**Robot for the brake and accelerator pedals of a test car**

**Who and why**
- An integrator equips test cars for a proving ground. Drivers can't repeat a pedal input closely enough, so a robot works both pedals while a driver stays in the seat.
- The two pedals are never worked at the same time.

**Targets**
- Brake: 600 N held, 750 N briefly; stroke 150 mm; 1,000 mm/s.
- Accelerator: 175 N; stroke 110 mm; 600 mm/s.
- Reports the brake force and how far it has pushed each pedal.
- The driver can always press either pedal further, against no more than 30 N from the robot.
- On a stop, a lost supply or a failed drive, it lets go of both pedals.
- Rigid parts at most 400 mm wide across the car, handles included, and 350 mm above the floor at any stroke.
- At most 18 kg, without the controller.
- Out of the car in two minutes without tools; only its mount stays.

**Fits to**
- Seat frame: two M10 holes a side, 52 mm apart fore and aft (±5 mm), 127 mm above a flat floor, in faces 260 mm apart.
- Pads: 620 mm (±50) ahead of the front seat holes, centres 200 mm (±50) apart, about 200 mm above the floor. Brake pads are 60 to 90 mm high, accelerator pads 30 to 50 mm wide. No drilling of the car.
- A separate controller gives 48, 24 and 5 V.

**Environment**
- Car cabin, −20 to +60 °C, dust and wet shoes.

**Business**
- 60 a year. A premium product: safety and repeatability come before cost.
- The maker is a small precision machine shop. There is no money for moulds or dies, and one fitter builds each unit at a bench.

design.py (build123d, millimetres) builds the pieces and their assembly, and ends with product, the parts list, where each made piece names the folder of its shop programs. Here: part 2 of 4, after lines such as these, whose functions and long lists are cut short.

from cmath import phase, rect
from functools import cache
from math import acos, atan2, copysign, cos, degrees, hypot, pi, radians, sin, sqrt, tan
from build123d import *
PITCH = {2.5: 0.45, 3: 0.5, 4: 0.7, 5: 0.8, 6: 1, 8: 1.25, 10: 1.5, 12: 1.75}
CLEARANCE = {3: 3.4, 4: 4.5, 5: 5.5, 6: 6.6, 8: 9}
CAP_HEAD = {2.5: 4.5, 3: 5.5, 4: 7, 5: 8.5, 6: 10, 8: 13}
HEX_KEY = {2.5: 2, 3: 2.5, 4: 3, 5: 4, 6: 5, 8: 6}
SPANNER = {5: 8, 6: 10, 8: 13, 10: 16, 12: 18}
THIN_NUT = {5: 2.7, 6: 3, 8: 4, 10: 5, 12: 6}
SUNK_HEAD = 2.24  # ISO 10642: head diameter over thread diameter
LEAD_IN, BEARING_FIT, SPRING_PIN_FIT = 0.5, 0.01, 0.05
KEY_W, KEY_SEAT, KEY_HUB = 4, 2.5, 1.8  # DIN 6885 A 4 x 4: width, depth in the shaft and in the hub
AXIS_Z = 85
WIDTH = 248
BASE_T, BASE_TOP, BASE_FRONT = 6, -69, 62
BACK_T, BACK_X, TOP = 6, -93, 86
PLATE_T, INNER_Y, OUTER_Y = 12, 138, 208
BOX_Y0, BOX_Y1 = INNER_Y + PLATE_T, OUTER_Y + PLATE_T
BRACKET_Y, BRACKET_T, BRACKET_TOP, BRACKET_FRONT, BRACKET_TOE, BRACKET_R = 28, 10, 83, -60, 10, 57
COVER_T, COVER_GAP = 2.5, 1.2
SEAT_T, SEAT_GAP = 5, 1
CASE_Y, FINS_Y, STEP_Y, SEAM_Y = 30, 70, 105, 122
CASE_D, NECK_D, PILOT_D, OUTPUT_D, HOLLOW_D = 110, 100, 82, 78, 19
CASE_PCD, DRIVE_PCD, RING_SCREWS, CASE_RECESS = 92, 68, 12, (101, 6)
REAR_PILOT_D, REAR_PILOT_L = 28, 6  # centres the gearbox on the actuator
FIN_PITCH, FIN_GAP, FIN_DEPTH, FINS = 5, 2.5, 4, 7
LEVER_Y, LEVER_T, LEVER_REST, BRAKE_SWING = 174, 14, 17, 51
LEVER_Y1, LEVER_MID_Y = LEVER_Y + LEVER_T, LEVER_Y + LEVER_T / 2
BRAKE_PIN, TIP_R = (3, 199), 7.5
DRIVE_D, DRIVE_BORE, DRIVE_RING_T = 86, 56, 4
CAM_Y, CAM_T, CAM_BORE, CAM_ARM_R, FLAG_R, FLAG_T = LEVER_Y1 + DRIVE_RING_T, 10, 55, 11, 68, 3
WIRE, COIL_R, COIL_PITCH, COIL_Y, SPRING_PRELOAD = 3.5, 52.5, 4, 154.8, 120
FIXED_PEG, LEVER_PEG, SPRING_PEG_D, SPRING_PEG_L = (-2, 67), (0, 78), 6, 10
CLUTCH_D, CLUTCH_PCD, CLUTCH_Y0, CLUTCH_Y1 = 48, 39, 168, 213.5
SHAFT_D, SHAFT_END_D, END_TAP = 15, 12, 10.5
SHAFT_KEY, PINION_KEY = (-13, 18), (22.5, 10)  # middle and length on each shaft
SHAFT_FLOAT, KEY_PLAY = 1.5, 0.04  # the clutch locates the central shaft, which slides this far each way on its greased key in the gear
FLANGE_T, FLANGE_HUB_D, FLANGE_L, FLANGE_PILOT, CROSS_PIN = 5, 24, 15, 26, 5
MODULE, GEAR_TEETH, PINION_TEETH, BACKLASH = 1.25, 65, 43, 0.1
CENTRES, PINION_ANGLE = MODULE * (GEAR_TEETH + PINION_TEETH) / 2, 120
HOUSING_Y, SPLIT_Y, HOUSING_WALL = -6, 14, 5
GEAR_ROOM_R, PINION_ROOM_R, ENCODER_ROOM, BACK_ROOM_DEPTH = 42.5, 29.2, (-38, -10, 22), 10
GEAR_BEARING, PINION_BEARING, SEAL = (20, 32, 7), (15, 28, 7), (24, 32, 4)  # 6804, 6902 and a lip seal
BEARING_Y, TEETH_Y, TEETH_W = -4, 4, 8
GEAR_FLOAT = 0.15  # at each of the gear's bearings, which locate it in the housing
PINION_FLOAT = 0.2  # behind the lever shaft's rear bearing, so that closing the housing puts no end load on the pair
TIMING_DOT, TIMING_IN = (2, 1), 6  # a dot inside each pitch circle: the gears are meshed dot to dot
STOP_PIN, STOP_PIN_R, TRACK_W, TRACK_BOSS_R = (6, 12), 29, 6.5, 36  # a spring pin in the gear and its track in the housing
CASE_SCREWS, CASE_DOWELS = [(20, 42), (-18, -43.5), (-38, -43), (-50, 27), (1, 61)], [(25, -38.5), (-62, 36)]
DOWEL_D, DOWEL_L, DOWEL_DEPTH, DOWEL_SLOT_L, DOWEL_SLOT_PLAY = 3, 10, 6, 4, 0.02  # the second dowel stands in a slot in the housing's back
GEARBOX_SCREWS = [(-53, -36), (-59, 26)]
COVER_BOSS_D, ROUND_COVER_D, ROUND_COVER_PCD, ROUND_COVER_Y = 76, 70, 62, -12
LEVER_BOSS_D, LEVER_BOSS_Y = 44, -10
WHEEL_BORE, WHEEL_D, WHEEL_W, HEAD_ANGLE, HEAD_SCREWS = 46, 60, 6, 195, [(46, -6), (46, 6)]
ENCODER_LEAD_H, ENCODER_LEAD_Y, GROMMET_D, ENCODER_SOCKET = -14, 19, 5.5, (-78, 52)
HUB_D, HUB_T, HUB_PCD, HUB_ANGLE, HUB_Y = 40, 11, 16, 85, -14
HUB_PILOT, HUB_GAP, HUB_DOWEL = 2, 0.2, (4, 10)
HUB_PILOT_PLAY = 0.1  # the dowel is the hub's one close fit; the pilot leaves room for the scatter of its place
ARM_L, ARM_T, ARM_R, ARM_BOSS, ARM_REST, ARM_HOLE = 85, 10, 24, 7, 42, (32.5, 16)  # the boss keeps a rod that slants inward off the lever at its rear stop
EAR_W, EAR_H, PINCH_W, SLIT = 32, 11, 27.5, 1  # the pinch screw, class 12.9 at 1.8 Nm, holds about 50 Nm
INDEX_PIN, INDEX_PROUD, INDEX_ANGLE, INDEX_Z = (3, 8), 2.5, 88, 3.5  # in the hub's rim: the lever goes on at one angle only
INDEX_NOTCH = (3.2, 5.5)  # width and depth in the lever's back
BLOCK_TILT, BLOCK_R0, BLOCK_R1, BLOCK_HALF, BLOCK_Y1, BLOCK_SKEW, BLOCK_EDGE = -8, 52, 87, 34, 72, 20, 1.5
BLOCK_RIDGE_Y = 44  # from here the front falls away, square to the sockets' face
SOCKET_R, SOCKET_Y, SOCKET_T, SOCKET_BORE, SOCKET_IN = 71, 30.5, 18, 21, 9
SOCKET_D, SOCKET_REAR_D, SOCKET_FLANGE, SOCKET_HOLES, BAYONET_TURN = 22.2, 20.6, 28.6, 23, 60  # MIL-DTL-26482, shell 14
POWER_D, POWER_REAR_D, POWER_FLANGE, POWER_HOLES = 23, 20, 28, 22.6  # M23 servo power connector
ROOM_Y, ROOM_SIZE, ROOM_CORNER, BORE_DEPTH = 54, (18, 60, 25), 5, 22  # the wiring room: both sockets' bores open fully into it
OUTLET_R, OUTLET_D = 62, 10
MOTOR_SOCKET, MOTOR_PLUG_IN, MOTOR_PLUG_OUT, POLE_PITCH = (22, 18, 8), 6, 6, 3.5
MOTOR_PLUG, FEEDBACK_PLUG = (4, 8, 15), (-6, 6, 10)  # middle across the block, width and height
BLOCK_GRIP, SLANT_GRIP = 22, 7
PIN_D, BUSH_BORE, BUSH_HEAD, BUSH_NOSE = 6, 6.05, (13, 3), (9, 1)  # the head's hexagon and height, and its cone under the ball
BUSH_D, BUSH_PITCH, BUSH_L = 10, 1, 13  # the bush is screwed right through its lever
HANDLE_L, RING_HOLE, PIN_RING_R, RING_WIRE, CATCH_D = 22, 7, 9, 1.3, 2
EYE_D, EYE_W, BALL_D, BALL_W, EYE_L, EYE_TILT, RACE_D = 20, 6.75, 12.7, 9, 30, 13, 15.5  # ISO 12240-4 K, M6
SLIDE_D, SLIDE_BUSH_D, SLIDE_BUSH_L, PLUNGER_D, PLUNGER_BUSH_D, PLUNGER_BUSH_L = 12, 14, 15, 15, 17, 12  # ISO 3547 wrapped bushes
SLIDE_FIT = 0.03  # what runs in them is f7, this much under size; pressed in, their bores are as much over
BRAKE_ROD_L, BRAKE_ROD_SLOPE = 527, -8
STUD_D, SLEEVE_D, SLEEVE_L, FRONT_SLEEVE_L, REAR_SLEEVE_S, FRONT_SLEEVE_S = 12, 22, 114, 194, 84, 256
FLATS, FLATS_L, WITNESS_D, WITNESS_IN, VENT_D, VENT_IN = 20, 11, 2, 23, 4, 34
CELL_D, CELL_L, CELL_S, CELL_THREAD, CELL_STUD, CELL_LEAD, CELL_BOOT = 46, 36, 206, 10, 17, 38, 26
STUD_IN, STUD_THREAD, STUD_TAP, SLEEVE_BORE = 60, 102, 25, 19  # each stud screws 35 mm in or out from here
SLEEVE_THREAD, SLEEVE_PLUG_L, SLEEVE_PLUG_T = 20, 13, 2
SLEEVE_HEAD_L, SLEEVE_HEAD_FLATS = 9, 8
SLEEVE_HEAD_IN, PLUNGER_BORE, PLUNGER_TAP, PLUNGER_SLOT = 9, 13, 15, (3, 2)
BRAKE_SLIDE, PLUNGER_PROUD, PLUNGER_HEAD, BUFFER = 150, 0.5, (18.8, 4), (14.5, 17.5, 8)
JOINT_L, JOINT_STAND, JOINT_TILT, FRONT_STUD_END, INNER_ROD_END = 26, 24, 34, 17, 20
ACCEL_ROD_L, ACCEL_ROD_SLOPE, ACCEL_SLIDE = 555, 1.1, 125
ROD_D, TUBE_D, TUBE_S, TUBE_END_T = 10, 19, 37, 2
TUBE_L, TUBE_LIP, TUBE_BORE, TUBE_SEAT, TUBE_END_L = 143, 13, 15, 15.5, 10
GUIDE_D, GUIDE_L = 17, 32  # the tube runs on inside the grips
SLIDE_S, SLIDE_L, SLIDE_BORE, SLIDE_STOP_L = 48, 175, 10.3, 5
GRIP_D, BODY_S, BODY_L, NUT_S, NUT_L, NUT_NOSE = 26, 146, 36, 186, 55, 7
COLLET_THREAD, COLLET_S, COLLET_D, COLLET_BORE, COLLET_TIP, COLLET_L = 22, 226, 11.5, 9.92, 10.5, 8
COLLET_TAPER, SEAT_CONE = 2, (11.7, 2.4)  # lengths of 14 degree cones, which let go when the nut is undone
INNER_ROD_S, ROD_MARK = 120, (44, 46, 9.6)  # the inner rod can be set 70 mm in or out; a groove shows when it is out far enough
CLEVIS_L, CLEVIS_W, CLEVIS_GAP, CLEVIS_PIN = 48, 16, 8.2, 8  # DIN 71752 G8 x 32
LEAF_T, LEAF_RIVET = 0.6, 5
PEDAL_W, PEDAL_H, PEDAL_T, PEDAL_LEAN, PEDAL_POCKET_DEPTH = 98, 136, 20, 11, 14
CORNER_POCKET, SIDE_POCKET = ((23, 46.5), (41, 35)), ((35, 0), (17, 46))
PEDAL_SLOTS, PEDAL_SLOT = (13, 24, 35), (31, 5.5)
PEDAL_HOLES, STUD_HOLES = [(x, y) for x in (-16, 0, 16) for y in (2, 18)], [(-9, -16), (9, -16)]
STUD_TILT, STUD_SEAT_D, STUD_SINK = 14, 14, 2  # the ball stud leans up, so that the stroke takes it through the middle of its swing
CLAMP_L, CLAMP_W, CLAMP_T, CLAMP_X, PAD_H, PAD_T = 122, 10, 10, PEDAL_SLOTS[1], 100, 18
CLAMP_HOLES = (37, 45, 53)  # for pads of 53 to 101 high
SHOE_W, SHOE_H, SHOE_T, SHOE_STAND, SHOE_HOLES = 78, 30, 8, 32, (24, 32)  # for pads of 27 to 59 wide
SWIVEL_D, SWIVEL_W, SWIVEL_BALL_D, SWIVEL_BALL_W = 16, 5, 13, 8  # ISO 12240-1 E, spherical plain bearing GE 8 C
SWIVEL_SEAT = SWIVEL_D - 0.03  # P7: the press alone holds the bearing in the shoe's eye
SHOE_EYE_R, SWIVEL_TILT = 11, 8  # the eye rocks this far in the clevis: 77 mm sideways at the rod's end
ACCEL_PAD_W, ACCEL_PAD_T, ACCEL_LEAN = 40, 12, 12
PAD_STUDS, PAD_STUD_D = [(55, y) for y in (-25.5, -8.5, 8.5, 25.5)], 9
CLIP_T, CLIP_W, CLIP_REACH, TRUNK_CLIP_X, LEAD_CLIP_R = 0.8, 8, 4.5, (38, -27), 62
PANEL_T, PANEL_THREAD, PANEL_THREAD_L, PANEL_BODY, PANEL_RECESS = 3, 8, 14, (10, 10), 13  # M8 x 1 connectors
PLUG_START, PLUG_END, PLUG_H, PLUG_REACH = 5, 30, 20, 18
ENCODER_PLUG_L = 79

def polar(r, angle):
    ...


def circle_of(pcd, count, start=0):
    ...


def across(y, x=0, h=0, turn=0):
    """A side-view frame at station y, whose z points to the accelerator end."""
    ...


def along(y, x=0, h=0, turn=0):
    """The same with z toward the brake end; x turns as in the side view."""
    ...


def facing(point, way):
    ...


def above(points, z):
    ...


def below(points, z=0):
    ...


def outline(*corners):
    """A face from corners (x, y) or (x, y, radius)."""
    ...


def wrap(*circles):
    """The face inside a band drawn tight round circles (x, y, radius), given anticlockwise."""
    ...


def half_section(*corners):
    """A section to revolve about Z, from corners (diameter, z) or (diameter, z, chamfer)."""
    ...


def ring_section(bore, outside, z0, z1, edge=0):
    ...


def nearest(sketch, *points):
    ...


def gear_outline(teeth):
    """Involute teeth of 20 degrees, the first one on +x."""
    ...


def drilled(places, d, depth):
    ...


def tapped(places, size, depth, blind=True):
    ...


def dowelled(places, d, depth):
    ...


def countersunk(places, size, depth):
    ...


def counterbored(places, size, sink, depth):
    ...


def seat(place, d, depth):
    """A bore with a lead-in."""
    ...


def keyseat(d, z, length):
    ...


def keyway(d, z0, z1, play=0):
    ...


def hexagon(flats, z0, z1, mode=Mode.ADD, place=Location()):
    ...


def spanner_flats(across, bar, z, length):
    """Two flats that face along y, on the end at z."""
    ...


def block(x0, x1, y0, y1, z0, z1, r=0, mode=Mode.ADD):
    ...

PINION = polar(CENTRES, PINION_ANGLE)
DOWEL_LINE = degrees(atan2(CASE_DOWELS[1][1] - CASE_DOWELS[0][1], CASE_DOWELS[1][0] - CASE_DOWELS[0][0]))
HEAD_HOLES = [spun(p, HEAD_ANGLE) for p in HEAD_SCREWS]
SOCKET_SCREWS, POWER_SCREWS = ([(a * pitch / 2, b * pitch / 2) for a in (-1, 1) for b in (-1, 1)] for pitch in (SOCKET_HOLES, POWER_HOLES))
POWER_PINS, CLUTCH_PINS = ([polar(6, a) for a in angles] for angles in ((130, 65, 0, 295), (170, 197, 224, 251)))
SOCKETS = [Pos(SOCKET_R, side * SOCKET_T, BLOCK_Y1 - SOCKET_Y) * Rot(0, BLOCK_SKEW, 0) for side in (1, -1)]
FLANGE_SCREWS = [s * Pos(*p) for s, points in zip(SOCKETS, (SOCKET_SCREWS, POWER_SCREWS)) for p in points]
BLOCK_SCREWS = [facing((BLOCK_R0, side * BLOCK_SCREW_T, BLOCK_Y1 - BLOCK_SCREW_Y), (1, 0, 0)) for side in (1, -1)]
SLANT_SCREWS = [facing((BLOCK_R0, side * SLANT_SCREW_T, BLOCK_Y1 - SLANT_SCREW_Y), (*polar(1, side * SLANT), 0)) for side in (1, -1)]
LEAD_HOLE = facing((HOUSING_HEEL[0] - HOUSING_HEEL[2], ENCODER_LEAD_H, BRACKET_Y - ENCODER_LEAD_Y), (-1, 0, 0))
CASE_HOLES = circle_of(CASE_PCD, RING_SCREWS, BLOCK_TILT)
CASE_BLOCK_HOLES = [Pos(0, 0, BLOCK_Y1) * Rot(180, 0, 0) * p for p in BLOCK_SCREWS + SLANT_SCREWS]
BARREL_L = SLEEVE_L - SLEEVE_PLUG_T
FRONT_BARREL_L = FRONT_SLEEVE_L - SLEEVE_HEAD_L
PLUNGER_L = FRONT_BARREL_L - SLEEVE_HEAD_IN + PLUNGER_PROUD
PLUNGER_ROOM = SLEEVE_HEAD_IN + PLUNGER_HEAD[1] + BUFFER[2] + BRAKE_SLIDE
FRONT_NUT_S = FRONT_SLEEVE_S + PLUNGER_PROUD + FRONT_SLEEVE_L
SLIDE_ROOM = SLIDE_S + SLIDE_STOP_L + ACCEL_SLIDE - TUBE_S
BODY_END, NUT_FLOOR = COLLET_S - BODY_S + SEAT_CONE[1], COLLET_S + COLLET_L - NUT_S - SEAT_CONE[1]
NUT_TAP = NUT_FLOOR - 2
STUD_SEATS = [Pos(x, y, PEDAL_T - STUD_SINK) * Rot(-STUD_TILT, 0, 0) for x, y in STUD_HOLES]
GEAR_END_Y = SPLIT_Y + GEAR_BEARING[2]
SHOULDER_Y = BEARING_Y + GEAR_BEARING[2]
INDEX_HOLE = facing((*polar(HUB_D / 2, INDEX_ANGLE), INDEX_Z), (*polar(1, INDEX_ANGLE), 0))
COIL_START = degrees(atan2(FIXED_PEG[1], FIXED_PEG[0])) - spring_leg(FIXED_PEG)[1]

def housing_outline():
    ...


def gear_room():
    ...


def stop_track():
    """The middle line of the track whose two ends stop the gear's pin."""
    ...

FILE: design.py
def make_gear_housing():
    """z = 0 is the split face."""
    face, floor = SPLIT_Y - HOUSING_Y, SPLIT_Y - HOUSING_Y - HOUSING_WALL
    cover_z, boss_z, land = SPLIT_Y - ROUND_COVER_Y - COVER_T, SPLIT_Y - LEVER_BOSS_Y, SPLIT_Y - SHOULDER_Y
    with BuildPart() as part:
        extrude(housing_outline(), face)
        chamfer(part.edges().group_by(Axis.Z)[-1], LEAD_IN)
        with BuildSketch(Plane.XY.offset(face)):
            with Locations(PINION):
                Circle(LEVER_BOSS_D / 2)
        extrude(amount=boss_z - face)
        with BuildSketch(Plane.XY.offset(face)):
            Circle(COVER_BOSS_D / 2)
        extrude(amount=cover_z + 2 - face)
        drilled(above([(0, 0)], cover_z + 2), ROUND_COVER_D + 0.5, 2)
        with BuildSketch() as room:
            add(gear_room())
            with Locations(PINION):
                Circle(PINION_ROOM_R)
            fillet(nearest(room, polar(GEAR_ROOM_R, PINION_ANGLE - 20), polar(GEAR_ROOM_R, PINION_ANGLE + 20)), 3)
        extrude(amount=floor, mode=Mode.SUBTRACT)
        with BuildSketch(Plane.XY.offset(land)):
            Circle(TRACK_BOSS_R)
            SlotArc(stop_track(), TRACK_W, mode=Mode.SUBTRACT)
            with Locations(PINION):
                Circle(PINION_BEARING[1] / 2 + 4)
        extrude(amount=floor - land)
        for centre, (_, outside, width), play in (((0, 0), GEAR_BEARING, GEAR_FLOAT), (PINION, PINION_BEARING, 0)):
            seat(below([centre], land)[0], outside, width + play)
            drilled(below([centre], land), outside - 3, boss_z)
        seat(Pos(*PINION, boss_z), SEAL[1], SEAL[2])
        tapped(above(circle_of(ROUND_COVER_PCD, 3, 90), cover_z), 3, 4.5)
        tapped(below(CASE_SCREWS), 3, 7)
        dowelled(below(CASE_DOWELS), DOWEL_D, DOWEL_DEPTH)
    return part.part


def make_housing_back():
    """z = 0 lies on the end bracket. The actuator's rear pilot centres it before the gearbox screws are tightened.
    One dowel places it on the gear housing; the other only clocks it, in a slot that points at the first."""
    t = BRACKET_Y - SPLIT_Y
    with BuildPart() as part:
        extrude(housing_outline(), t)
        with BuildSketch(Plane.XY.offset(t)):
            add(gear_room())
            Circle(GEAR_BEARING[1] / 2 + 4, mode=Mode.SUBTRACT)
        extrude(amount=-BACK_ROOM_DEPTH, mode=Mode.SUBTRACT)
        seat(Pos(0, 0, t), GEAR_BEARING[1], GEAR_BEARING[2] + GEAR_FLOAT)
        seat(Rot(180, 0, 0), REAR_PILOT_D, t)
        seat(Pos(*PINION, t), PINION_BEARING[1], PINION_BEARING[2] + PINION_FLOAT)
        drilled(above([PINION], t), PINION_BEARING[1] - 3, t - 1.5)
        counterbored(below(CASE_SCREWS), 3, 3.5, t)
        dowelled(above(CASE_DOWELS[:1], t), DOWEL_D, DOWEL_DEPTH)
        with BuildSketch(Plane.XY.offset(t)):
            with Locations(CASE_DOWELS[1]):
                SlotOverall(DOWEL_SLOT_L, DOWEL_D + DOWEL_SLOT_PLAY, rotation=DOWEL_LINE)
        extrude(amount=-DOWEL_DEPTH, mode=Mode.SUBTRACT)
        tapped(below(GEARBOX_SCREWS), 6, t, blind=False)
        tapped(below(HEAD_HOLES), 3, t - BACK_ROOM_DEPTH, blind=False)
        drilled([LEAD_HOLE], GROMMET_D, 12)
    return part.part


def make_gear():
    """Its hollow hub carries both bearings and takes the central shaft. z = 0 is the hub's outer end."""
    z = lambda y: y - BEARING_Y
    journal, face0, face1 = GEAR_BEARING[0] + BEARING_FIT, z(TEETH_Y), z(TEETH_Y + TEETH_W)
    with BuildPart() as part:
        extrude(Pos(0, 0, face0) * gear_outline(GEAR_TEETH), TEETH_W)
        revolve(half_section((0, 0), (journal, 0, LEAD_IN), (journal, z(SHOULDER_Y)), (24, z(SHOULDER_Y)), (24, face0), (WHEEL_BORE - 0.04, face0), (WHEEL_BORE - 0.04, face1 + 1.5, 0.3),
                             (24, face1 + 1.5), (24, z(SPLIT_Y)), (journal, z(SPLIT_Y)), (journal, z(GEAR_END_Y), LEAD_IN), (0, z(GEAR_END_Y))), Axis.Z)
        seat(Pos(0, 0, z(GEAR_END_Y)), SHAFT_END_D, z(GEAR_END_Y))
        keyway(SHAFT_END_D, 0, z(GEAR_END_Y), KEY_PLAY)
        drilled(below([(-STOP_PIN_R, 0)], face0), STOP_PIN[0], TEETH_W)
        drilled([Pos(MODULE * GEAR_TEETH / 2 - TIMING_IN, 0, face1)], *TIMING_DOT)
    return part.part


def make_pinion():
    length = SPLIT_Y - SHOULDER_Y
    with BuildPart() as part:
        extrude(Pos(0, 0, TEETH_Y - SHOULDER_Y) * gear_outline(PINION_TEETH), TEETH_W)
        revolve(ring_section(0, 22, 0, length), Axis.Z)
        seat(Rot(180, 0, 0), PINION_BEARING[0], length)
        keyway(PINION_BEARING[0], 0, length)
        drilled([Pos(TIMING_IN - MODULE * PINION_TEETH / 2, 0, TEETH_Y + TEETH_W - SHOULDER_Y)], *TIMING_DOT)
    return part.part


def make_lever_shaft():
    """z = 0 is the hub's rim. The hub seats on the pilot's end, where a dowel takes the torque."""
    z = lambda y: y - HUB_Y
    d, end = PINION_BEARING[0] + BEARING_FIT, z(GEAR_END_Y) - 0.3
    with BuildPart() as part:
        revolve(half_section((0, -HUB_PILOT), (SEAL[0] - HUB_PILOT_PLAY, -HUB_PILOT, LEAD_IN), (SEAL[0] - HUB_PILOT_PLAY, HUB_GAP), (LEVER_BOSS_D, HUB_GAP, 0.3), (LEVER_BOSS_D, 3, 0.3), (SEAL[0], 3),
                             (SEAL[0], z(HOUSING_Y) + 0.5, LEAD_IN), (18, z(HOUSING_Y) + 0.5), (18, z(BEARING_Y)), (d, z(BEARING_Y)), (d, end, LEAD_IN), (0, end)), Axis.Z)
        tapped(below(circle_of(HUB_PCD, 3, PINION_ANGLE - HUB_ANGLE), -HUB_PILOT), 4, 7)
        dowelled(below([polar(-HUB_PCD / 2, PINION_ANGLE - HUB_ANGLE)], -HUB_PILOT), HUB_DOWEL[0], HUB_DOWEL[1] / 2 + 0.5)
        tapped([Pos(0, 0, end)], 6, END_TAP)
        keyseat(PINION_BEARING[0], *PINION_KEY)
    return part.part


def make_lever_hub():
    with BuildPart() as part:
        revolve(ring_section(0, HUB_D - 0.03, 0, HUB_T, LEAD_IN), Axis.Z)
        seat(Rot(180, 0, 0), SEAL[0], HUB_PILOT)
        dowelled(below([(-HUB_PCD / 2, 0)], HUB_PILOT), HUB_DOWEL[0], HUB_DOWEL[1] / 2 + 0.5)
        counterbored(above(circle_of(HUB_PCD, 3), HUB_T), 4, 4.5, HUB_T)
        dowelled([INDEX_HOLE], INDEX_PIN[0], INDEX_PIN[1] - INDEX_PROUD)
    return part.part


def make_accelerator_lever():
    """The notch in its back takes the hub's index pin, so the gear's stop always holds it short of dead centre; the pinch clamp carries the torque."""
    with BuildPart() as part:
        with BuildSketch() as side:
            add(wrap((0, 0, ARM_R), (0, ARM_L, TIP_R)))
            add(outline((0, -EAR_H / 2), (EAR_W, -EAR_H / 2, 0.5), (EAR_W, EAR_H / 2, 0.5), (0, EAR_H / 2)))
            fillet(nearest(side, (ARM_R, -EAR_H / 2)), 3)
        extrude(amount=ARM_T)
        with BuildSketch(Plane.XY.offset(ARM_T)):
            with Locations((0, ARM_L)):
                Circle(TIP_R)
        extrude(amount=ARM_BOSS)
        seat(Pos(0, 0, ARM_T), HUB_D, ARM_T)
        seat(Pos(0, ARM_HOLE[0], ARM_T), ARM_HOLE[1], ARM_T)
        seat(Pos(0, ARM_L, ARM_T + ARM_BOSS), BUSH_D, ARM_T + ARM_BOSS)
        with BuildSketch(Plane.XY.rotated((0, 0, HUB_ANGLE + INDEX_ANGLE - ARM_REST))):
            with Locations((HUB_D / 2, 0)):
                SlotCenterToCenter(2 * INDEX_PROUD, INDEX_NOTCH[0])
        extrude(amount=INDEX_NOTCH[1], mode=Mode.SUBTRACT)
        pinch = facing((PINCH_W, EAR_H / 2, ARM_T / 2), (0, 1, 0))
        drilled([pinch], CLEARANCE[3], EAR_H / 2)
        tapped([pinch], 3, EAR_H + 1, blind=False)
        block(0, EAR_W, -SLIT / 2, SLIT / 2, 0, ARM_T, mode=Mode.SUBTRACT)
    return part.part


def connector_blank():
    """The block with its wiring room, which the actuator's pad closes, before it is drilled."""
    rise = lambda r: BLOCK_Y1 - SOCKET_Y + (SOCKET_R - r) * tan(radians(BLOCK_SKEW))
    ridge = BLOCK_Y1 - BLOCK_RIDGE_Y
    heel = BLOCK_R1 - ridge * tan(radians(BLOCK_SKEW))
    room_y, room_t, room_depth = ROOM_SIZE
    with BuildPart() as part:
        extrude(Plane.XZ * outline((BLOCK_R0, 0), (heel, 0), (BLOCK_R1, ridge), (BLOCK_R1, rise(BLOCK_R1)), (BLOCK_R0, rise(BLOCK_R0))), BLOCK_HALF, both=True)
        chamfer(part.edges().filter_by(Plane.XZ).filter_by(lambda e: e.center().X > heel), BLOCK_EDGE)
        with BuildSketch(Plane.YZ.offset(BLOCK_R0)):
            with Locations((0, BLOCK_Y1 - ROOM_Y)):
                RectangleRounded(room_t, room_y, ROOM_CORNER)
        extrude(amount=room_depth, mode=Mode.SUBTRACT)
    return part.part


def make_connector_block():
    """x out from the main axis; z = 0 is the face where the trunk leaves."""
    blank = connector_blank()
    with BuildPart() as part:
        add(blank)
        drilled(SOCKETS, SOCKET_BORE, BORE_DEPTH)
        tapped(FLANGE_SCREWS, 3, 5.5)
        drilled(below([(OUTLET_R, 0)]), OUTLET_D, BLOCK_Y1 - ROOM_Y)
        for places, grip in ((BLOCK_SCREWS, BLOCK_GRIP), (SLANT_SCREWS, SLANT_GRIP)):
            counterbored([p * Pos(0, 0, grip + 15) for p in places], 3, 15, grip + 18)
    return part.part


# ---- Rods
def make_pin_bush():
    """Screwed home at 8 Nm on threadlocker. The rod pin's balls lock behind it, so the thread keeps pin and rod on the lever."""
    (flats, height), (nose_d, nose_l), core = BUSH_HEAD, BUSH_NOSE, BUSH_D - 1.5 * BUSH_PITCH
    with BuildPart() as part:
        revolve(half_section((BUSH_BORE, -BUSH_L), (BUSH_D, -BUSH_L, 0.7), (BUSH_D, -2 * BUSH_PITCH), (core, -2 * BUSH_PITCH), (core, 0), (flats + 1.5, 0),
                             (flats + 1.5, height - nose_l), (nose_d, height), (BUSH_BORE, height, 0.3)), Axis.Z)
        hexagon(flats, -BUSH_L, height, Mode.INTERSECT)
    return part.part


def lock_room(size):
    """From a joint's face to the shoulder of its stud: the lock nut and the thread's relief."""
    return THIN_NUT[size] + 2 * PITCH[size]


def stud_end(size, root, length):
    """Corners of a threaded end, with its relief, from a shoulder at z = root; a negative length points down."""
    way, pitch = (1 if length > 0 else -1), PITCH[size]
    core = round(size - 1.5 * pitch, 1)
    return [(core, root), (core, root + way * 2 * pitch), (size, root + way * 2 * pitch), (size, root + length, 0.7 * pitch), (0, root + length)]


def make_rear_stud():
    """z = 0 is the shoulder at the rod end's lock nut."""
    length = REAR_SLEEVE_S + STUD_IN - EYE_L - lock_room(6)
    with BuildPart() as part:
        revolve(half_section(*stud_end(6, 0, -15)[::-1], (STUD_D, 0, 1), (STUD_D, length, 1.2), (0, length)), Axis.Z)
    return part.part


def make_front_stud():
    """z = 0 is the end in the front sleeve."""
    length = BRAKE_ROD_L - JOINT_L - lock_room(8) - FRONT_NUT_S + STUD_IN
    with BuildPart() as part:
        revolve(half_section((0, 0), (STUD_D, 0, 1.2), (STUD_D, length, 1.2), *stud_end(8, length, FRONT_STUD_END)), Axis.Z)
    return part.part


def sleeve_barrel(length, thread, room):
    """z = 0 is the end that is screwed shut, where the 1 mm wall round the fine thread bears 15 kN."""
    revolve(ring_section(0, SLEEVE_D, 0, length, 0.3), Axis.Z)
    drilled([Rot(180, 0, 0)], SLEEVE_THREAD, thread + 2)
    drilled([Rot(180, 0, 0)], SLEEVE_BORE, room)


def make_rear_sleeve():
    """The stud must show in the witness hole."""
    with BuildPart() as part:
        sleeve_barrel(BARREL_L, SLEEVE_PLUG_L, BARREL_L - STUD_TAP)
        spanner_flats(FLATS, SLEEVE_D, BARREL_L, FLATS_L)
        tapped([Pos(0, 0, BARREL_L)], STUD_D, STUD_TAP, blind=False)
        drilled([facing((0, SLEEVE_D / 2, BARREL_L - WITNESS_IN + WITNESS_D), (0, 1, 0))], WITNESS_D, SLEEVE_D / 2)
    return part.part


def make_front_sleeve():
    """Slides on the plunger; the lip behind its bush ends the slide."""
    with BuildPart() as part:
        sleeve_barrel(FRONT_BARREL_L, SLEEVE_HEAD_IN, PLUNGER_ROOM)
        seat(Pos(0, 0, FRONT_BARREL_L), PLUNGER_BUSH_D, PLUNGER_BUSH_L)
        drilled([Pos(0, 0, FRONT_BARREL_L)], PLUNGER_D + 0.5, FRONT_BARREL_L)
        drilled([facing((0, SLEEVE_D / 2, VENT_IN - SLEEVE_HEAD_L), (0, 1, 0))], VENT_D, SLEEVE_D / 2)
    return part.part


def sleeve_end(bore, proud, inside):
    """Screws into a sleeve; z = 0 lies on the sleeve."""
    revolve(half_section((bore, -proud), (SLEEVE_D, -proud, 0.7), (SLEEVE_D, 0, 0.3), (SLEEVE_THREAD - 1.5, 0), (SLEEVE_THREAD - 1.5, 2),
                         (SLEEVE_THREAD, 2), (SLEEVE_THREAD, inside, 0.7), (bore, inside)), Axis.Z)


def make_sleeve_plug():
    """Closes the rear sleeve and takes the load cell's stud."""
    with BuildPart() as part:
        sleeve_end(CELL_THREAD, SLEEVE_PLUG_T, SLEEVE_PLUG_L)
    return part.part


def make_sleeve_head():
    """Closes the front sleeve and takes the front stud. Its flats hold it while that stud's nut is locked, so no torque goes through the slide."""
    with BuildPart() as part:
        sleeve_end(STUD_D, SLEEVE_HEAD_L, SLEEVE_HEAD_IN)
        spanner_flats(FLATS, SLEEVE_D, -SLEEVE_HEAD_L, SLEEVE_HEAD_FLATS)
    return part.part


def make_plunger():
    """Locked on the load cell's stud by the slot in its head, which pushes on the sleeve head. The front stud runs free in its bore."""
    (head_d, head_l), (slot_w, slot_depth), d, thread = PLUNGER_HEAD, PLUNGER_SLOT, PLUNGER_D - SLIDE_FIT, PLUNGER_L - PLUNGER_TAP
    with BuildPart() as part:
        revolve(half_section((PLUNGER_BORE, 0, LEAD_IN), (head_d, 0, LEAD_IN), (head_d, head_l, 0.3), (d, head_l), (d, PLUNGER_L, 0.3),
                             (CELL_THREAD, PLUNGER_L), (CELL_THREAD, thread), (PLUNGER_BORE, thread)), Axis.Z)
        block(-head_d, head_d, -slot_w / 2, slot_w / 2, 0, slot_depth, mode=Mode.SUBTRACT)
    return part.part


def make_plunger_buffer():
    """Polyurethane of 90 Shore A, about 280 N/mm: a stamp at 1 m/s that ran past the slide would take the lever along with under 500 N."""
    with BuildPart() as part:
        revolve(ring_section(*BUFFER[:2], 0, BUFFER[2]), Axis.Z)
    return part.part


def make_accelerator_tube():
    """The lip behind its bushes ends the slide."""
    mouth = TUBE_L + GUIDE_L
    with BuildPart() as part:
        revolve(half_section((TUBE_LIP, 0), (TUBE_D, 0, 0.3), (TUBE_D, TUBE_L, 0.3), (GUIDE_D, TUBE_L), (GUIDE_D, mouth, LEAD_IN), (TUBE_LIP, mouth)), Axis.Z)
        drilled([Rot(180, 0, 0)], TUBE_BORE, SLIDE_ROOM)
        seat(Rot(180, 0, 0), TUBE_SEAT, TUBE_END_L + 1)
        seat(Pos(0, 0, mouth), SLIDE_BUSH_D, 2 * SLIDE_BUSH_L + 1)
    return part.part


def make_tube_end():
    """z = 0 lies on the tube."""
    with BuildPart() as part:
        revolve(half_section(*stud_end(6, -TUBE_END_T, -15)[::-1], (TUBE_D, -TUBE_END_T, LEAD_IN), (TUBE_D, 0, 0.3), (TUBE_SEAT + 0.04, 0),
                             (TUBE_SEAT + 0.04, TUBE_END_L, LEAD_IN), (0, TUBE_END_L)), Axis.Z)
    return part.part


def make_slide_tube():
    """Ground over its length, and bonded in the collet body. The inner rod is set inside it, so that its length takes nothing from the slide."""
    d = SLIDE_D - SLIDE_FIT
    with BuildPart() as part:
        revolve(half_section((SLIDE_BORE, 0), (d, 0, 0.3), (d, SLIDE_L, 0.3), (SLIDE_BORE, SLIDE_L)), Axis.Z)
    return part.part


def make_slide_stop():
    """Bonded on the slide tube's tail, which it guides and keeps in the accelerator tube."""
    with BuildPart() as part:
        revolve(half_section((SLIDE_D + 0.05, 0), (TUBE_BORE - 0.2, 0, 0.3), (TUBE_BORE - 0.2, SLIDE_STOP_L, 0.1), (SLIDE_D + 0.05, SLIDE_STOP_L)), Axis.Z)
    return part.part


def make_collet_body():
    """The rear knurled grip: the tube's shoulder pushes on the step in its socket."""
    floor, neck, seat_end = TUBE_S + TUBE_L - BODY_S, NUT_S - BODY_S - 1, SLIDE_S + SLIDE_L - BODY_S
    with BuildPart() as part:
        revolve(half_section((TUBE_D + 0.5, 0, LEAD_IN), (GRIP_D, 0, 1.5), (GRIP_D, BODY_L, 1), (COLLET_THREAD - 1.5, BODY_L), (COLLET_THREAD - 1.5, neck), (COLLET_THREAD, neck),
                             (COLLET_THREAD, BODY_END, 0.7), (SEAT_CONE[0], BODY_END), (COLLET_TIP, COLLET_S - BODY_S), (COLLET_TIP, seat_end), (SLIDE_D + 0.1, seat_end),
                             (SLIDE_D + 0.1, floor + GUIDE_L + 1), (GUIDE_D + 0.3, floor + GUIDE_L + 1), (GUIDE_D + 0.3, floor), (TUBE_D + 0.5, floor)), Axis.Z)
    return part.part


def make_collet_nut():
    """The front knurled grip: its greased cone and the body's shut the collet on the inner rod, which then holds about 850 N at 3 Nm."""
    with BuildPart() as part:
        revolve(half_section((COLLET_THREAD, 0), (GRIP_D, 0, 1), (GRIP_D, NUT_L - NUT_NOSE), (16, NUT_L), (COLLET_TIP, NUT_L), (COLLET_TIP, NUT_FLOOR + SEAT_CONE[1]),
                             (SEAT_CONE[0], NUT_FLOOR), (COLLET_THREAD - 1, NUT_FLOOR), (COLLET_THREAD - 1, NUT_TAP), (COLLET_THREAD, NUT_TAP)), Axis.Z)
    return part.part


def make_collet():
    with BuildPart() as part:
        revolve(half_section((COLLET_BORE, 0), (COLLET_TIP, 0), (COLLET_D, COLLET_TAPER), (COLLET_D, COLLET_L - COLLET_TAPER), (COLLET_TIP, COLLET_L), (COLLET_BORE, COLLET_L)), Axis.Z)
        block(0, COLLET_D, -SLIT / 2, SLIT / 2, 0, COLLET_L, mode=Mode.SUBTRACT)
    return part.part


def make_inner_rod():
    length = ACCEL_ROD_L - CLEVIS_L - lock_room(8) - INNER_ROD_S
    with BuildPart() as part:
        revolve(half_section((0, 0), (ROD_D, 0, 1), (ROD_D, length, 0.3), *stud_end(8, length, INNER_ROD_END)), Axis.Z)
        revolve(ring_section(ROD_MARK[2], ROD_D, *ROD_MARK[:2]), Axis.Z, mode=Mode.SUBTRACT)
    return part.part

# ---- Pedal fittings
def make_pedal_plate():
    """z = 0 lies on the brake pedal."""
    floor = PEDAL_T - PEDAL_POCKET_DEPTH
    with BuildPart() as part:
        block(-PEDAL_W / 2, PEDAL_W / 2, -PEDAL_H / 2, PEDAL_H / 2, 0, PEDAL_T, 6)
        with BuildSketch(Plane.XY.offset(floor)):
            with GridLocations(*(2 * v for v in CORNER_POCKET[0]), 2, 2):
                RectangleRounded(*CORNER_POCKET[1], 4.5)
            with GridLocations(2 * SIDE_POCKET[0][0], 0, 2, 1):
                RectangleRounded(*SIDE_POCKET[1], 4.5)
        extrude(amount=PEDAL_POCKET_DEPTH, mode=Mode.SUBTRACT)
        chamfer(part.edges().group_by(Axis.Z)[-1], LEAD_IN)
        with BuildSketch():
            with Locations([(a * x, b * CORNER_POCKET[0][1]) for x in PEDAL_SLOTS for a in (-1, 1) for b in (-1, 1)]):
                SlotOverall(*PEDAL_SLOT, rotation=90)
        extrude(amount=floor, mode=Mode.SUBTRACT)
        countersunk(above(PEDAL_HOLES, PEDAL_T), 6, PEDAL_T)
        drilled([p * Pos(0, 0, 3 * STUD_SINK) for p in STUD_SEATS], STUD_SEAT_D, 3 * STUD_SINK)
        tapped(STUD_SEATS, 8, 1.2 * PEDAL_T, blind=False)
    return part.part


def pairs(offsets):
    return [(side * x, 0) for x in offsets for side in (-1, 1)]


def tapped_bar(length, holes):
    """Lies right across the back of a pedal, with a screw at each edge. On the least pad that a pair of holes takes, 3 Nm gives 380 MPa; the bar yields at 750."""
    with BuildPart() as part:
        block(-length / 2, length / 2, -CLAMP_W / 2, CLAMP_W / 2, 0, CLAMP_T)
        tapped(above(pairs(holes), CLAMP_T), 5, CLAMP_T, blind=False)
    return part.part


def make_clamp_bar():
    return tapped_bar(CLAMP_L, CLAMP_HOLES)


def make_shoe_bar():
    return tapped_bar(SHOE_W, SHOE_HOLES)


def shoe_blank():
    """The shoe with its tongue still square."""
    with BuildPart() as part:
        block(-SHOE_W / 2, SHOE_W / 2, -SHOE_H / 2, SHOE_H / 2, 0, SHOE_T, 4)
        block(-SWIVEL_W / 2, SWIVEL_W / 2, -SHOE_EYE_R, SHOE_EYE_R, SHOE_T, SHOE_STAND + SHOE_EYE_R)
        drilled(above(pairs(SHOE_HOLES), SHOE_T), CLEARANCE[5], SHOE_T)
    return part.part


def make_accelerator_shoe():
    """Clamped on the accelerator pedal. The spherical bearing in its eye lets the pedal stand aside from the lever, or askew."""
    blank = shoe_blank()
    with BuildPart() as part:
        add(blank)
        with BuildSketch(Plane.YZ):
            with Locations((0, SHOE_STAND)):
                Rectangle(SHOE_H, SHOE_H, align=(Align.CENTER, Align.MIN))
                Circle(SHOE_EYE_R, mode=Mode.SUBTRACT)
        extrude(amount=SWIVEL_W, both=True, mode=Mode.SUBTRACT)
        seat(facing((SWIVEL_W / 2, 0, SHOE_STAND), (1, 0, 0)), SWIVEL_SEAT, SWIVEL_W)
    return part.part


# ---- Bought: screws, nuts, pins and bearings
def shank(size, top, length):
    return [(size, top), (size, -length, 0.1 * size), (0, -length)]


@cache
def make_cap_screw(size, length):
    with BuildPart() as part:
        revolve(half_section((0, size), (CAP_HEAD[size], size, 0.1 * size), (CAP_HEAD[size], 0), *shank(size, 0, length)), Axis.Z)
        hexagon(HEX_KEY[size], 0.45 * size, size, Mode.SUBTRACT)
    return part.part


@cache
def make_sunk_screw(size, length):
    head = SUNK_HEAD * size
    with BuildPart() as part:
        revolve(half_section((0, 0), (head, 0), *shank(size, (size - head) / 2, length)), Axis.Z)
        hexagon(0.64 * size, -0.45 * size, 0, Mode.SUBTRACT)
    return part.part


@cache
def make_round_head_screw(size, length, head, height):
    with BuildPart() as part:
        revolve(half_section((0, height), (0.55 * head, height), (0.88 * head, 0.6 * height), (head, 0.2 * height), (head, 0), *shank(size, 0, length)), Axis.Z)
        hexagon(0.64 * size, 0.35 * height, height, Mode.SUBTRACT)
    return part.part


def make_set_screw(size, length):
    with BuildPart() as part:
        revolve(half_section((0, 0), *shank(size, 0, length)), Axis.Z)
        hexagon(size / 2, -size / 2, 0, Mode.SUBTRACT)
    return part.part


def make_shoulder_screw():
    top = SPRING_PEG_L + 4.5
    with BuildPart() as part:
        revolve(half_section((0, top), (10, top, 0.4), (10, SPRING_PEG_L), (SPRING_PEG_D, SPRING_PEG_L), (SPRING_PEG_D, 0), *shank(5, 0, 9.5)), Axis.Z)
        hexagon(3, top - 2.5, top, Mode.SUBTRACT)
    return part.part


@cache
def make_nut(size, height, collar=0):
    flats = SPANNER[size]
    with BuildPart() as part:
        hexagon(flats, 0, height)
        revolve(half_section((0, 0), (flats - 0.2, 0), (1.2 * flats, 0.06 * flats), (1.2 * flats, height - 0.06 * flats), (flats - 0.2, height), (0, height)), Axis.Z, mode=Mode.INTERSECT)
        if collar:
            revolve(half_section((0, height), (flats - 0.6, height), (flats - 0.6, height + collar, 0.7), (0, height + collar)), Axis.Z)
        drilled([Rot(180, 0, 0)], size, height + collar)
    return part.part


@cache
def make_ring(bore, outside, width, edge=0):
    with BuildPart() as part:
        revolve(ring_section(bore, outside, 0, width, edge), Axis.Z)
    return part.part


def race_d(bore, outside):
    return bore + 0.32 * (outside - bore)


def make_inner_race(bore, outside, width):
    return make_ring(bore, race_d(bore, outside), width, 0.3)


@cache
def make_outer_race(bore, outside, width):
    """With its balls and seals."""
    inner, rim = race_d(bore, outside) + 0.1, bore + 0.72 * (outside - bore)
    with BuildPart() as part:
        revolve(half_section((inner, 0.3), (rim, 0.3), (rim, 0), (outside, 0, 0.3), (outside, width, 0.3), (rim, width), (rim, width - 0.3), (inner, width - 0.3)), Axis.Z)
    return part.part


def make_key(length):
    """Along z, with its underside at x = 0."""
    with BuildPart() as part:
        with BuildSketch(Plane.YZ):
            SlotOverall(length, KEY_W, rotation=90)
        extrude(amount=KEY_W)
    return part.part


@cache
def make_grommet(hole, bore, length):
    with BuildPart() as part:
        revolve(half_section((bore, -length), (hole + 0.2, -length, 0.6), (hole + 0.2, 0), (hole + 2.5, 0), (hole + 2.5, 1.5, 0.5), (bore, 1.5)), Axis.Z)
    return part.part


@cache
def make_cable_clip(d):
    """z = 0 lies on the work; x points from its screw to the cable, which snaps in from above."""
    with BuildPart() as part:
        block(-CLIP_W / 2, CLIP_REACH + d / 2, -CLIP_W / 2, CLIP_W / 2, 0, 2 * CLIP_T)
        with Locations(Pos(CLIP_REACH + d / 2, 0, CLIP_T + d / 2) * Rot(90, 0, 0)):
            Cylinder(d / 2 + CLIP_T, CLIP_W)
            Cylinder(d / 2, CLIP_W, mode=Mode.SUBTRACT)
        block(CLIP_REACH + 0.15 * d, CLIP_REACH + 0.85 * d, -CLIP_W, CLIP_W, CLIP_T + d / 2, 2 * d, mode=Mode.SUBTRACT)
        drilled(below([(0, 0)]), 3.2, 2 * CLIP_T)
    return part.part


# ---- Bought: the actuator and the clutch, with z the station across the car
def make_actuator_case():
    with BuildPart() as part:
        revolve(half_section((24, CASE_Y - REAR_PILOT_L), (REAR_PILOT_D - 0.03, CASE_Y - REAR_PILOT_L, LEAD_IN), (REAR_PILOT_D - 0.03, CASE_Y),
                             (CASE_D, CASE_Y, 1), (CASE_D, STEP_Y, 1), (NECK_D, STEP_Y), (NECK_D, SEAM_Y - 0.5), (NECK_D - 1, SEAM_Y), (NECK_D, SEAM_Y + 0.5),
                             (NECK_D, INNER_Y), (PILOT_D - 0.03, INNER_Y), (PILOT_D - 0.03, INNER_Y + 5, 0.3), (OUTPUT_D + 1, INNER_Y + 5), (OUTPUT_D + 1, 137), (82, 137), (82, 109), (90, 109),
                             (90, 93), (47, 93), (47, 86), (84, 86), (84, 55), (47, 55), (47, 49), (84, 49), (84, 33), (24, 33)), Axis.Z)
        for k in range(FINS):
            revolve(ring_section(CASE_D - 2 * FIN_DEPTH, CASE_D + 1, FINS_Y - k * FIN_PITCH - FIN_GAP, FINS_Y - k * FIN_PITCH), Axis.Z, mode=Mode.SUBTRACT)
        extrude(Pos(0, 0, CASE_Y + 1) * outline((46, 0), (37, -BLOCK_HALF), (BLOCK_R0, -BLOCK_HALF), (BLOCK_R0, BLOCK_HALF), (37, BLOCK_HALF)), BLOCK_Y1 - CASE_Y - 1)
        block(BLOCK_R0, CASE_D, -30, 30, CASE_Y, BLOCK_Y1 + 1, mode=Mode.SUBTRACT)
        width, height, depth = MOTOR_SOCKET
        block(BLOCK_R0 - 2 * depth, BLOCK_R0, -width / 2, width / 2, ROOM_Y - height / 2, ROOM_Y + height / 2, mode=Mode.SUBTRACT)
        drilled(above([(34, 0)], 55), 12, 6)
        tapped(above(CASE_HOLES, INNER_Y), 4, 12, blind=False)
        tapped([p * Pos(0, 0, 2) for p in CASE_BLOCK_HOLES], 3, 12, blind=False)
    return part.part


def keyed_outline(middle, width, height):
    """A plug's section, with one corner cut off."""
    x0, x1, y = middle - width / 2, middle + width / 2, height / 2
    return outline((x0, -y), (x1, -y), (x1, y - 1.5), (x1 - 1.5, y), (x0, y))


def make_motor_socket():
    """z = 0 is the actuator's pad, and x runs across it."""
    width, height, depth = MOTOR_SOCKET
    with BuildPart() as part:
        block(-width / 2, width / 2, -height / 2, height / 2, -depth, 0)
        for plug in (MOTOR_PLUG, FEEDBACK_PLUG):
            extrude(keyed_outline(*plug), MOTOR_PLUG_IN, dir=(0, 0, -1), mode=Mode.SUBTRACT)
    return part.part


def make_keyed_plug(middle, width, height):
    """Its leads leave at the side."""
    with BuildPart() as part:
        extrude(Pos(0, 0, -MOTOR_PLUG_IN) * keyed_outline(middle, width + 0.04, height + 0.04), MOTOR_PLUG_IN + MOTOR_PLUG_OUT)
    return part.part


def make_actuator_output():
    with BuildPart() as part:
        revolve(half_section((HOLLOW_D, CASE_Y), (23, CASE_Y), (23, 121), (64, 121), (64, INNER_Y), (OUTPUT_D, INNER_Y), (OUTPUT_D, BOX_Y0), (DRIVE_BORE - 0.03, BOX_Y0),
                             (DRIVE_BORE - 0.03, BOX_Y0 + 2, LEAD_IN), (HOLLOW_D, BOX_Y0 + 2)), Axis.Z)
        tapped(above(circle_of(DRIVE_PCD, RING_SCREWS, 15), BOX_Y0), 4, 9, blind=False)
    return part.part


def make_motor_stator():
    """Twelve wound teeth in a laminated ring."""
    with BuildPart() as part:
        revolve(ring_section(54, 84, 61, 80), Axis.Z)
        with Locations((0, 0, 70.5)), PolarLocations(33, 12):
            Box(10, 11, 28)
    return part.part


def make_motor_rotor():
    with BuildPart() as part:
        revolve(half_section((26, 35), (35, 35), (35, 61), (53, 61), (53, 80), (35, 80), (35, 107), (26, 107)), Axis.Z)
    return part.part


def make_flexspline():
    with BuildPart() as part:
        revolve(half_section((60.6, 95), (62, 95), (62, 121), (23, 121), (23, 119), (60.6, 119)), Axis.Z)
    return part.part


def make_clutch_field():
    with BuildPart() as part:
        revolve(half_section((32, 194), (36, 194), (36, 203), (44, 203), (44, 194), (CLUTCH_D, 194), (CLUTCH_D, CLUTCH_Y1), (32, CLUTCH_Y1)), Axis.Z)
        tapped(above(circle_of(CLUTCH_PCD, 6), CLUTCH_Y1), 4, 8, blind=False)
    return part.part


def make_clutch_rotor():
    """The central member with the drive ring."""
    with BuildPart() as part:
        revolve(half_section((0, 170), (14, 170), (14, 170.95), (10, 170.95), (10, 179.05), (14, 179.05), (14, 180), (20, 180), (20, 186),
                             (DRIVE_BORE - 0.03, 186, LEAD_IN), (DRIVE_BORE - 0.03, LEVER_Y1), (DRIVE_D, LEVER_Y1), (DRIVE_D, CAM_Y),
                             (CAM_BORE - 0.03, CAM_Y), (CAM_BORE - 0.03, 200, LEAD_IN), (CLUTCH_D + 0.6, 200), (CLUTCH_D + 0.6, 193.5), (31.4, 193.5), (31.4, 202), (15, 202), (15, 212.5), (0, 212.5)), Axis.Z)
        drilled(above(circle_of(DRIVE_PCD, RING_SCREWS), CAM_Y), CLEARANCE[5], DRIVE_RING_T)
    return part.part


def make_clutch_hub():
    """The accelerator drive member with its toothed armature."""
    with BuildPart() as part:
        revolve(half_section((FLANGE_PILOT, CLUTCH_Y0), (CLUTCH_D, CLUTCH_Y0), (CLUTCH_D, 180), (54, 180), (54, 185.7), (FLANGE_PILOT, 185.7)), Axis.Z)
        with Locations((0, 0, 178.5)), PolarLocations(CLUTCH_D / 2, 36):
            Box(3, 2, 3)
        tapped(below(circle_of(CLUTCH_PCD, 6, 30), CLUTCH_Y0), 4, 9, blind=False)
    return part.part


# ---- Bought: sensors and connectors
def make_read_head():
    """z = 0 lies on the floor of the housing's back."""
    with BuildPart() as part:
        block(WHEEL_D / 2 + 0.6, 52, -10, 10, 0, 11, 1)
        counterbored(above(HEAD_SCREWS, 11), 3, 4.5, 11)
    return part.part


def flanged_socket(flange, rear_d, d, screws):
    block(-flange / 2, flange / 2, -flange / 2, flange / 2, 0, 1.6, 3)
    revolve(half_section((0, -SOCKET_IN), (rear_d, -SOCKET_IN), (rear_d, 0), (d, 0), (d, 12), (19.5, 12), (19.5, 3), (0, 3)), Axis.Z)
    drilled(above(screws, 1.6), 3.2, 1.6)


def make_socket(pins):
    with BuildPart() as part:
        flanged_socket(SOCKET_FLANGE, SOCKET_REAR_D, SOCKET_D, SOCKET_SCREWS)
        with Locations(*[(*p, 6) for p in pins]):
            Cylinder(0.5, 6)
        with Locations((0, 0, 9)), PolarLocations(SOCKET_D / 2, 3, 30):
            Cylinder(1, 2.6, rotation=(0, 90, 0))
    return part.part


def make_power_socket():
    """Four thick pins for the phases and earth, four thin ones for the clutch, and a key."""
    with BuildPart() as part:
        flanged_socket(POWER_FLANGE, POWER_REAR_D, POWER_D, POWER_SCREWS)
        for r, pins in ((1, POWER_PINS), (0.5, CLUTCH_PINS)):
            with Locations(*above(pins, 6)):
                Cylinder(r, 6)
        block(8.5, POWER_D / 2 - 1, -1, 1, 3, 11)
    return part.part


def make_encoder_plug():
    """On its socket's origin, with back shell, ribbed clamp nut and gland."""
    with BuildPart() as part:
        revolve(half_section((0, 12), (25.2, 12), (25.2, 8), (SOCKET_D + 0.1, 8), (SOCKET_D + 0.1, 4.5), (29, 4.5, 0.5), (29, 20, 1), (22, 20), (22, 48), (25, 48), (25, 66, 1),
                             (16, 66), (16, ENCODER_PLUG_L, 1.5), (0, ENCODER_PLUG_L)), Axis.Z)
        for z in (53, 57, 61):
            revolve(ring_section(22.5, 26, z, z + 1.5), Axis.Z, mode=Mode.SUBTRACT)
        hexagon(20, 68, 76)
        with BuildSketch(Plane.YZ.rotated((0, 0, -35)).offset(8)):
            with Locations((0, 39)):
                SlotOverall(12, 5)
        extrude(amount=4, mode=Mode.SUBTRACT)
        with Locations((0, 0, 6.5)), PolarLocations(SOCKET_D / 2, 3, 30 - BAYONET_TURN):
            Box(3, 2.6, 4, mode=Mode.SUBTRACT)
    return part.part


@cache
def make_panel_socket():
    """z = 0 is the plate's outer face; its nut and then its plug screw on the one thread."""
    (d, length), end = PANEL_BODY, PANEL_THREAD_L - PANEL_T
    with BuildPart() as part:
        revolve(half_section((0, -PANEL_T - length), (d, -PANEL_T - length, 1), (d, -PANEL_T), (PANEL_THREAD, -PANEL_T), (PANEL_THREAD, end, LEAD_IN), (5.6, end), (5.6, 4), (0, 4)), Axis.Z)
    return part.part


def plug_body(end):
    """On its socket's origin, with its coupling nut."""
    revolve(half_section((PANEL_THREAD, PLUG_START), (10, PLUG_START, LEAD_IN), (10, PLUG_START + 8, LEAD_IN), (8.5, PLUG_START + 8), (8.5, end, 1), (0, end),
                         (0, PANEL_THREAD_L - PANEL_T), (PANEL_THREAD, PANEL_THREAD_L - PANEL_T)), Axis.Z)


@cache
def make_lead_plug():
    with BuildPart() as part:
        plug_body(PLUG_END)
    return part.part


def make_cell_plug():
    with BuildPart() as part:
        plug_body(PLUG_H + 4.5)
        with Locations((PLUG_REACH / 2, 0, PLUG_H)):
            Cylinder(3.5, PLUG_REACH, rotation=(0, 90, 0))
    return part.part


def make_load_cell():
    """z along the rod from the rear face; the lead leaves along +x."""
    rear, front = REAR_SLEEVE_S + SLEEVE_L + THIN_NUT[CELL_THREAD] - CELL_S, FRONT_SLEEVE_S - THIN_NUT[CELL_THREAD] - CELL_S
    lead = facing((0, 0, 10), (1, 0, 0))
    with BuildPart() as part:
        revolve(half_section((0, rear - CELL_STUD), (CELL_THREAD, rear - CELL_STUD, 1), (CELL_THREAD, rear), (15, rear), (15, 0), (CELL_D, 0, 0.8), (CELL_D, CELL_L, 0.8), (18, CELL_L),
                             (18, front), (CELL_THREAD, front), (CELL_THREAD, front + CELL_STUD, 1), (0, front + CELL_STUD)), Axis.Z)
        drilled(below([(0, -14), (0, 14)]), 5, 4)
        revolve(lead * half_section((0, 20), (8, 20), (8, CELL_LEAD, 0.5), (0, CELL_LEAD)), Axis.Z.located(lead))
        hexagon(11, CELL_D / 2 + 1, CELL_D / 2 + 5, place=lead)
        hexagon(9, CELL_LEAD - 8, CELL_LEAD - 1, place=lead)
    return part.part


# ---- Bought: rod joints
def make_rod_end():
    """z along the rod from the ball's centre, y along the pin. A seam on each face is the rim of its swaged race."""
    with BuildPart() as part:
        Cylinder(EYE_D / 2, EYE_W, rotation=(90, 0, 0))
        fillet(part.edges().filter_by(GeomType.CIRCLE), 1)
        for side in (-90, 90):
            revolve(Rot(side, 0, 0) * ring_section(RACE_D - 0.5, RACE_D + 0.3, EYE_W / 2 - 0.4, EYE_W), Axis.Y, mode=Mode.SUBTRACT)
        revolve(half_section((0, 8), (6.5, 8), (10, 13), (10, EYE_L - 5), (0, EYE_L - 5)), Axis.Z)
        hexagon(11, EYE_L - 5, EYE_L)
        Sphere(BALL_D / 2 + 0.03, mode=Mode.SUBTRACT)
        tapped([Pos(0, 0, EYE_L)], 6, 13, blind=False)
    return part.part


def make_ball(d, width, bore):
    with BuildPart() as part:
        Sphere(d / 2)
        Box(d + 1, d + 1, width, mode=Mode.INTERSECT)
        Hole(bore / 2)
    return part.part


def make_swivel_ring():
    with BuildPart() as part:
        revolve(ring_section(0, SWIVEL_D, -SWIVEL_W / 2, SWIVEL_W / 2, 0.3), Axis.Z)
        Sphere(SWIVEL_BALL_D / 2 + 0.03, mode=Mode.SUBTRACT)
    return part.part


@cache
def make_lock_pin(grip):
    """z = 0 bears on the work; the catch lies in the cross hole behind the grip."""
    with BuildPart() as part:
        revolve(half_section((0, HANDLE_L + 3), (7, HANDLE_L + 3, 0.7), (7, HANDLE_L), (19, HANDLE_L, 0.5), (19, HANDLE_L - 3, 0.3), (11, HANDLE_L - 3), (9, HANDLE_L - 5), (9, 0),
                             *shank(PIN_D - 0.05, 0, grip + 6)), Axis.Z)
        drilled([facing((PIN_D / 2, 0, -grip - CATCH_D / 2), (1, 0, 0))], CATCH_D, PIN_D)
        drilled(above([(RING_HOLE, 0)], HANDLE_L), 3.2, 3)
    return part.part


def make_pin_catch():
    with BuildPart() as part:
        Cylinder(0.3, PIN_D - 1, rotation=(0, 90, 0))
        with PolarLocations(PIN_D / 2 - 0.4, 2):
            Sphere(CATCH_D / 2)
    return part.part


def make_pin_ring():
    """A split ring of two turns."""
    pitch = RING_WIRE + 0.05
    with BuildPart() as part:
        with BuildLine() as turns:
            Helix(pitch, 2 * pitch, PIN_RING_R, center=(0, 0, -pitch))
        with BuildSketch(Plane(turns.line @ 0, z_dir=turns.line % 0)):
            Circle(RING_WIRE / 2)
        sweep(path=turns.line, is_frenet=True)
    return part.part


def make_joint_socket():
    """z along the rod from the ball's centre."""
    with BuildPart() as part:
        revolve(half_section((0, -JOINT_L + 7), (13, -JOINT_L + 7), (13, -13), (20, -5), (20, 1), (18, 2.8), (0, 2.8)), Axis.Z)
        hexagon(14, -JOINT_L, -JOINT_L + 7)
        with Locations((0, 0, -16.5)):
            Torus(6.9, 0.8)
        extrude(Plane.XZ * outline((-6, -17.3), (-11.5, -17.3, 3), (-11.5, -1, 2.5), (-9, -1), (-9, -2.6), (-9.9, -2.6), (-9.9, -15.7, 1.4), (-6, -15.7)), 0.8, both=True)
        Sphere(6.53, mode=Mode.SUBTRACT)
        tapped(below([(0, 0)], -JOINT_L), 8, 12, blind=False)
    return part.part


def make_joint_stud():
    """z = 0 on the pedal plate."""
    with BuildPart() as part:
        revolve(half_section((0, JOINT_STAND), (6.5, JOINT_STAND), (6.5, 12), (9, 7), *shank(8, 7, 14)), Axis.Z)
        hexagon(11, 0, 7)
        with Locations((0, 0, JOINT_STAND)):
            Sphere(6.5)
    return part.part


def make_clevis():
    """z along the rod from the pin, y along the pin."""
    with BuildPart() as part:
        block(-CLEVIS_W / 2, CLEVIS_W / 2, -CLEVIS_W / 2, CLEVIS_W / 2, -CLEVIS_L + 12, 10, 1.5)
        chamfer(part.edges().group_by(Axis.Z)[-1], 1)
        revolve(ring_section(0, 14, -CLEVIS_L, -CLEVIS_L + 13, 0.5), Axis.Z)
        block(-CLEVIS_W, CLEVIS_W, -CLEVIS_GAP / 2, CLEVIS_GAP / 2, -32, 10, mode=Mode.SUBTRACT)
        drilled([facing((0, CLEVIS_W / 2, 0), (0, 1, 0))], CLEVIS_PIN + 0.05, CLEVIS_W)
        tapped(below([(0, 0)], -CLEVIS_L), 8, 16, blind=False)
    return part.part


def make_clevis_pin():
    """It comes riveted to its spring leaf."""
    side, leaf = CLEVIS_W / 2, CLEVIS_W / 2 + LEAF_T
    with BuildPart() as part:
        revolve(half_section((0, -side), (CLEVIS_PIN, -side, LEAD_IN), (CLEVIS_PIN, side), (LEAF_RIVET, side), (LEAF_RIVET, leaf), (CLEVIS_PIN - 1, leaf),
                             (CLEVIS_PIN - 1, leaf + 1, LEAD_IN), (0, leaf + 1)), Axis.Z)
    return Rot(-90, 0, 0) * part.part


def make_clevis_clip():
    """The pin's spring leaf lies along the clevis and clips round its neck."""
    with BuildPart() as part:
        block(-5, 5, CLEVIS_W / 2, CLEVIS_W / 2 + LEAF_T, -CLEVIS_L + 4, 6)
        drilled([facing((0, CLEVIS_W / 2 + LEAF_T, 0), (0, 1, 0))], LEAF_RIVET, LEAF_T)
        block(-2, 2, 7.2, CLEVIS_W / 2, -CLEVIS_L + 4, -CLEVIS_L + 4 + LEAF_T)
        revolve(Rot(0, 0, -25) * ring_section(13.95, 15.2, -CLEVIS_L + 4, -CLEVIS_L + 10), Axis.Z, 230)
    return part.part


# ---- The car's pedals, as far as they stand out of its trim
def make_brake_pedal():
    with BuildPart() as part:
        block(-48, 64, -PAD_H / 2, PAD_H / 2, -PAD_T, 0, 14)
        fillet(part.edges().group_by(Axis.Z)[-1], 4)
        with Locations(*PAD_STUDS):
            Cylinder(PAD_STUD_D / 2, 2)
        extrude(Plane.YZ * outline((-15, -PAD_T), (20, -PAD_T), (34, -34), (68, -42, 30), (108, -62), (108, -74), (64, -54, 30), (5, -44, 20), (-15, -28)), 4, both=True)
    return part.part


def make_accelerator_pedal():
    with BuildPart() as part:
        block(-ACCEL_PAD_W / 2, ACCEL_PAD_W / 2, -30, 45, -ACCEL_PAD_T, 0, 8)
    return part.part


if __name__ == "__main__":
    # ---- Where things stand
    base = Pos(0, 0, AXIS_Z + BASE_TOP - BASE_T)
    upright = Plane((0, 0, AXIS_Z), (0, 1, 0), (1, 0, 0)).location
    back = Pos(BACK_X - BACK_T, 0, 0) * upright
    seat_ys = (-SEAT_GAP, WIDTH + SEAT_GAP)
    seat_faces = (across(seat_ys[0] - SEAT_T), along(seat_ys[1] + SEAT_T))
    outward = lambda face, points: [Pos(x, 0, h) * face for x, h in points]
    box = across(BOX_Y1)
    actuator = along(0, turn=BLOCK_TILT)
    output = along(0, turn=LEVER_REST)
    lever = across(LEVER_Y1, turn=LEVER_REST)
    cam = across(CAM_Y + CAM_T, turn=LEVER_REST)
    spring = along(COIL_Y, turn=COIL_START)
    shaft = along(0, turn=PINION_ANGLE)
    pinion = along(0, *PINION, turn=PINION_ANGLE)
    arm = across(HUB_Y, *PINION, turn=ARM_REST)
    hub = across(HUB_Y, *PINION, turn=HUB_ANGLE)
    head = across(SPLIT_Y + BACK_ROOM_DEPTH, turn=HEAD_ANGLE)
    connectors = across(BLOCK_Y1, turn=BLOCK_TILT)
    sockets = [connectors * s for s in SOCKETS] + [along(BRACKET_Y + BRACKET_T, *ENCODER_SOCKET)]
    pad = connectors * Plane((BLOCK_R0, 0, BLOCK_Y1 - ROOM_Y), (0, 1, 0), (1, 0, 0)).location
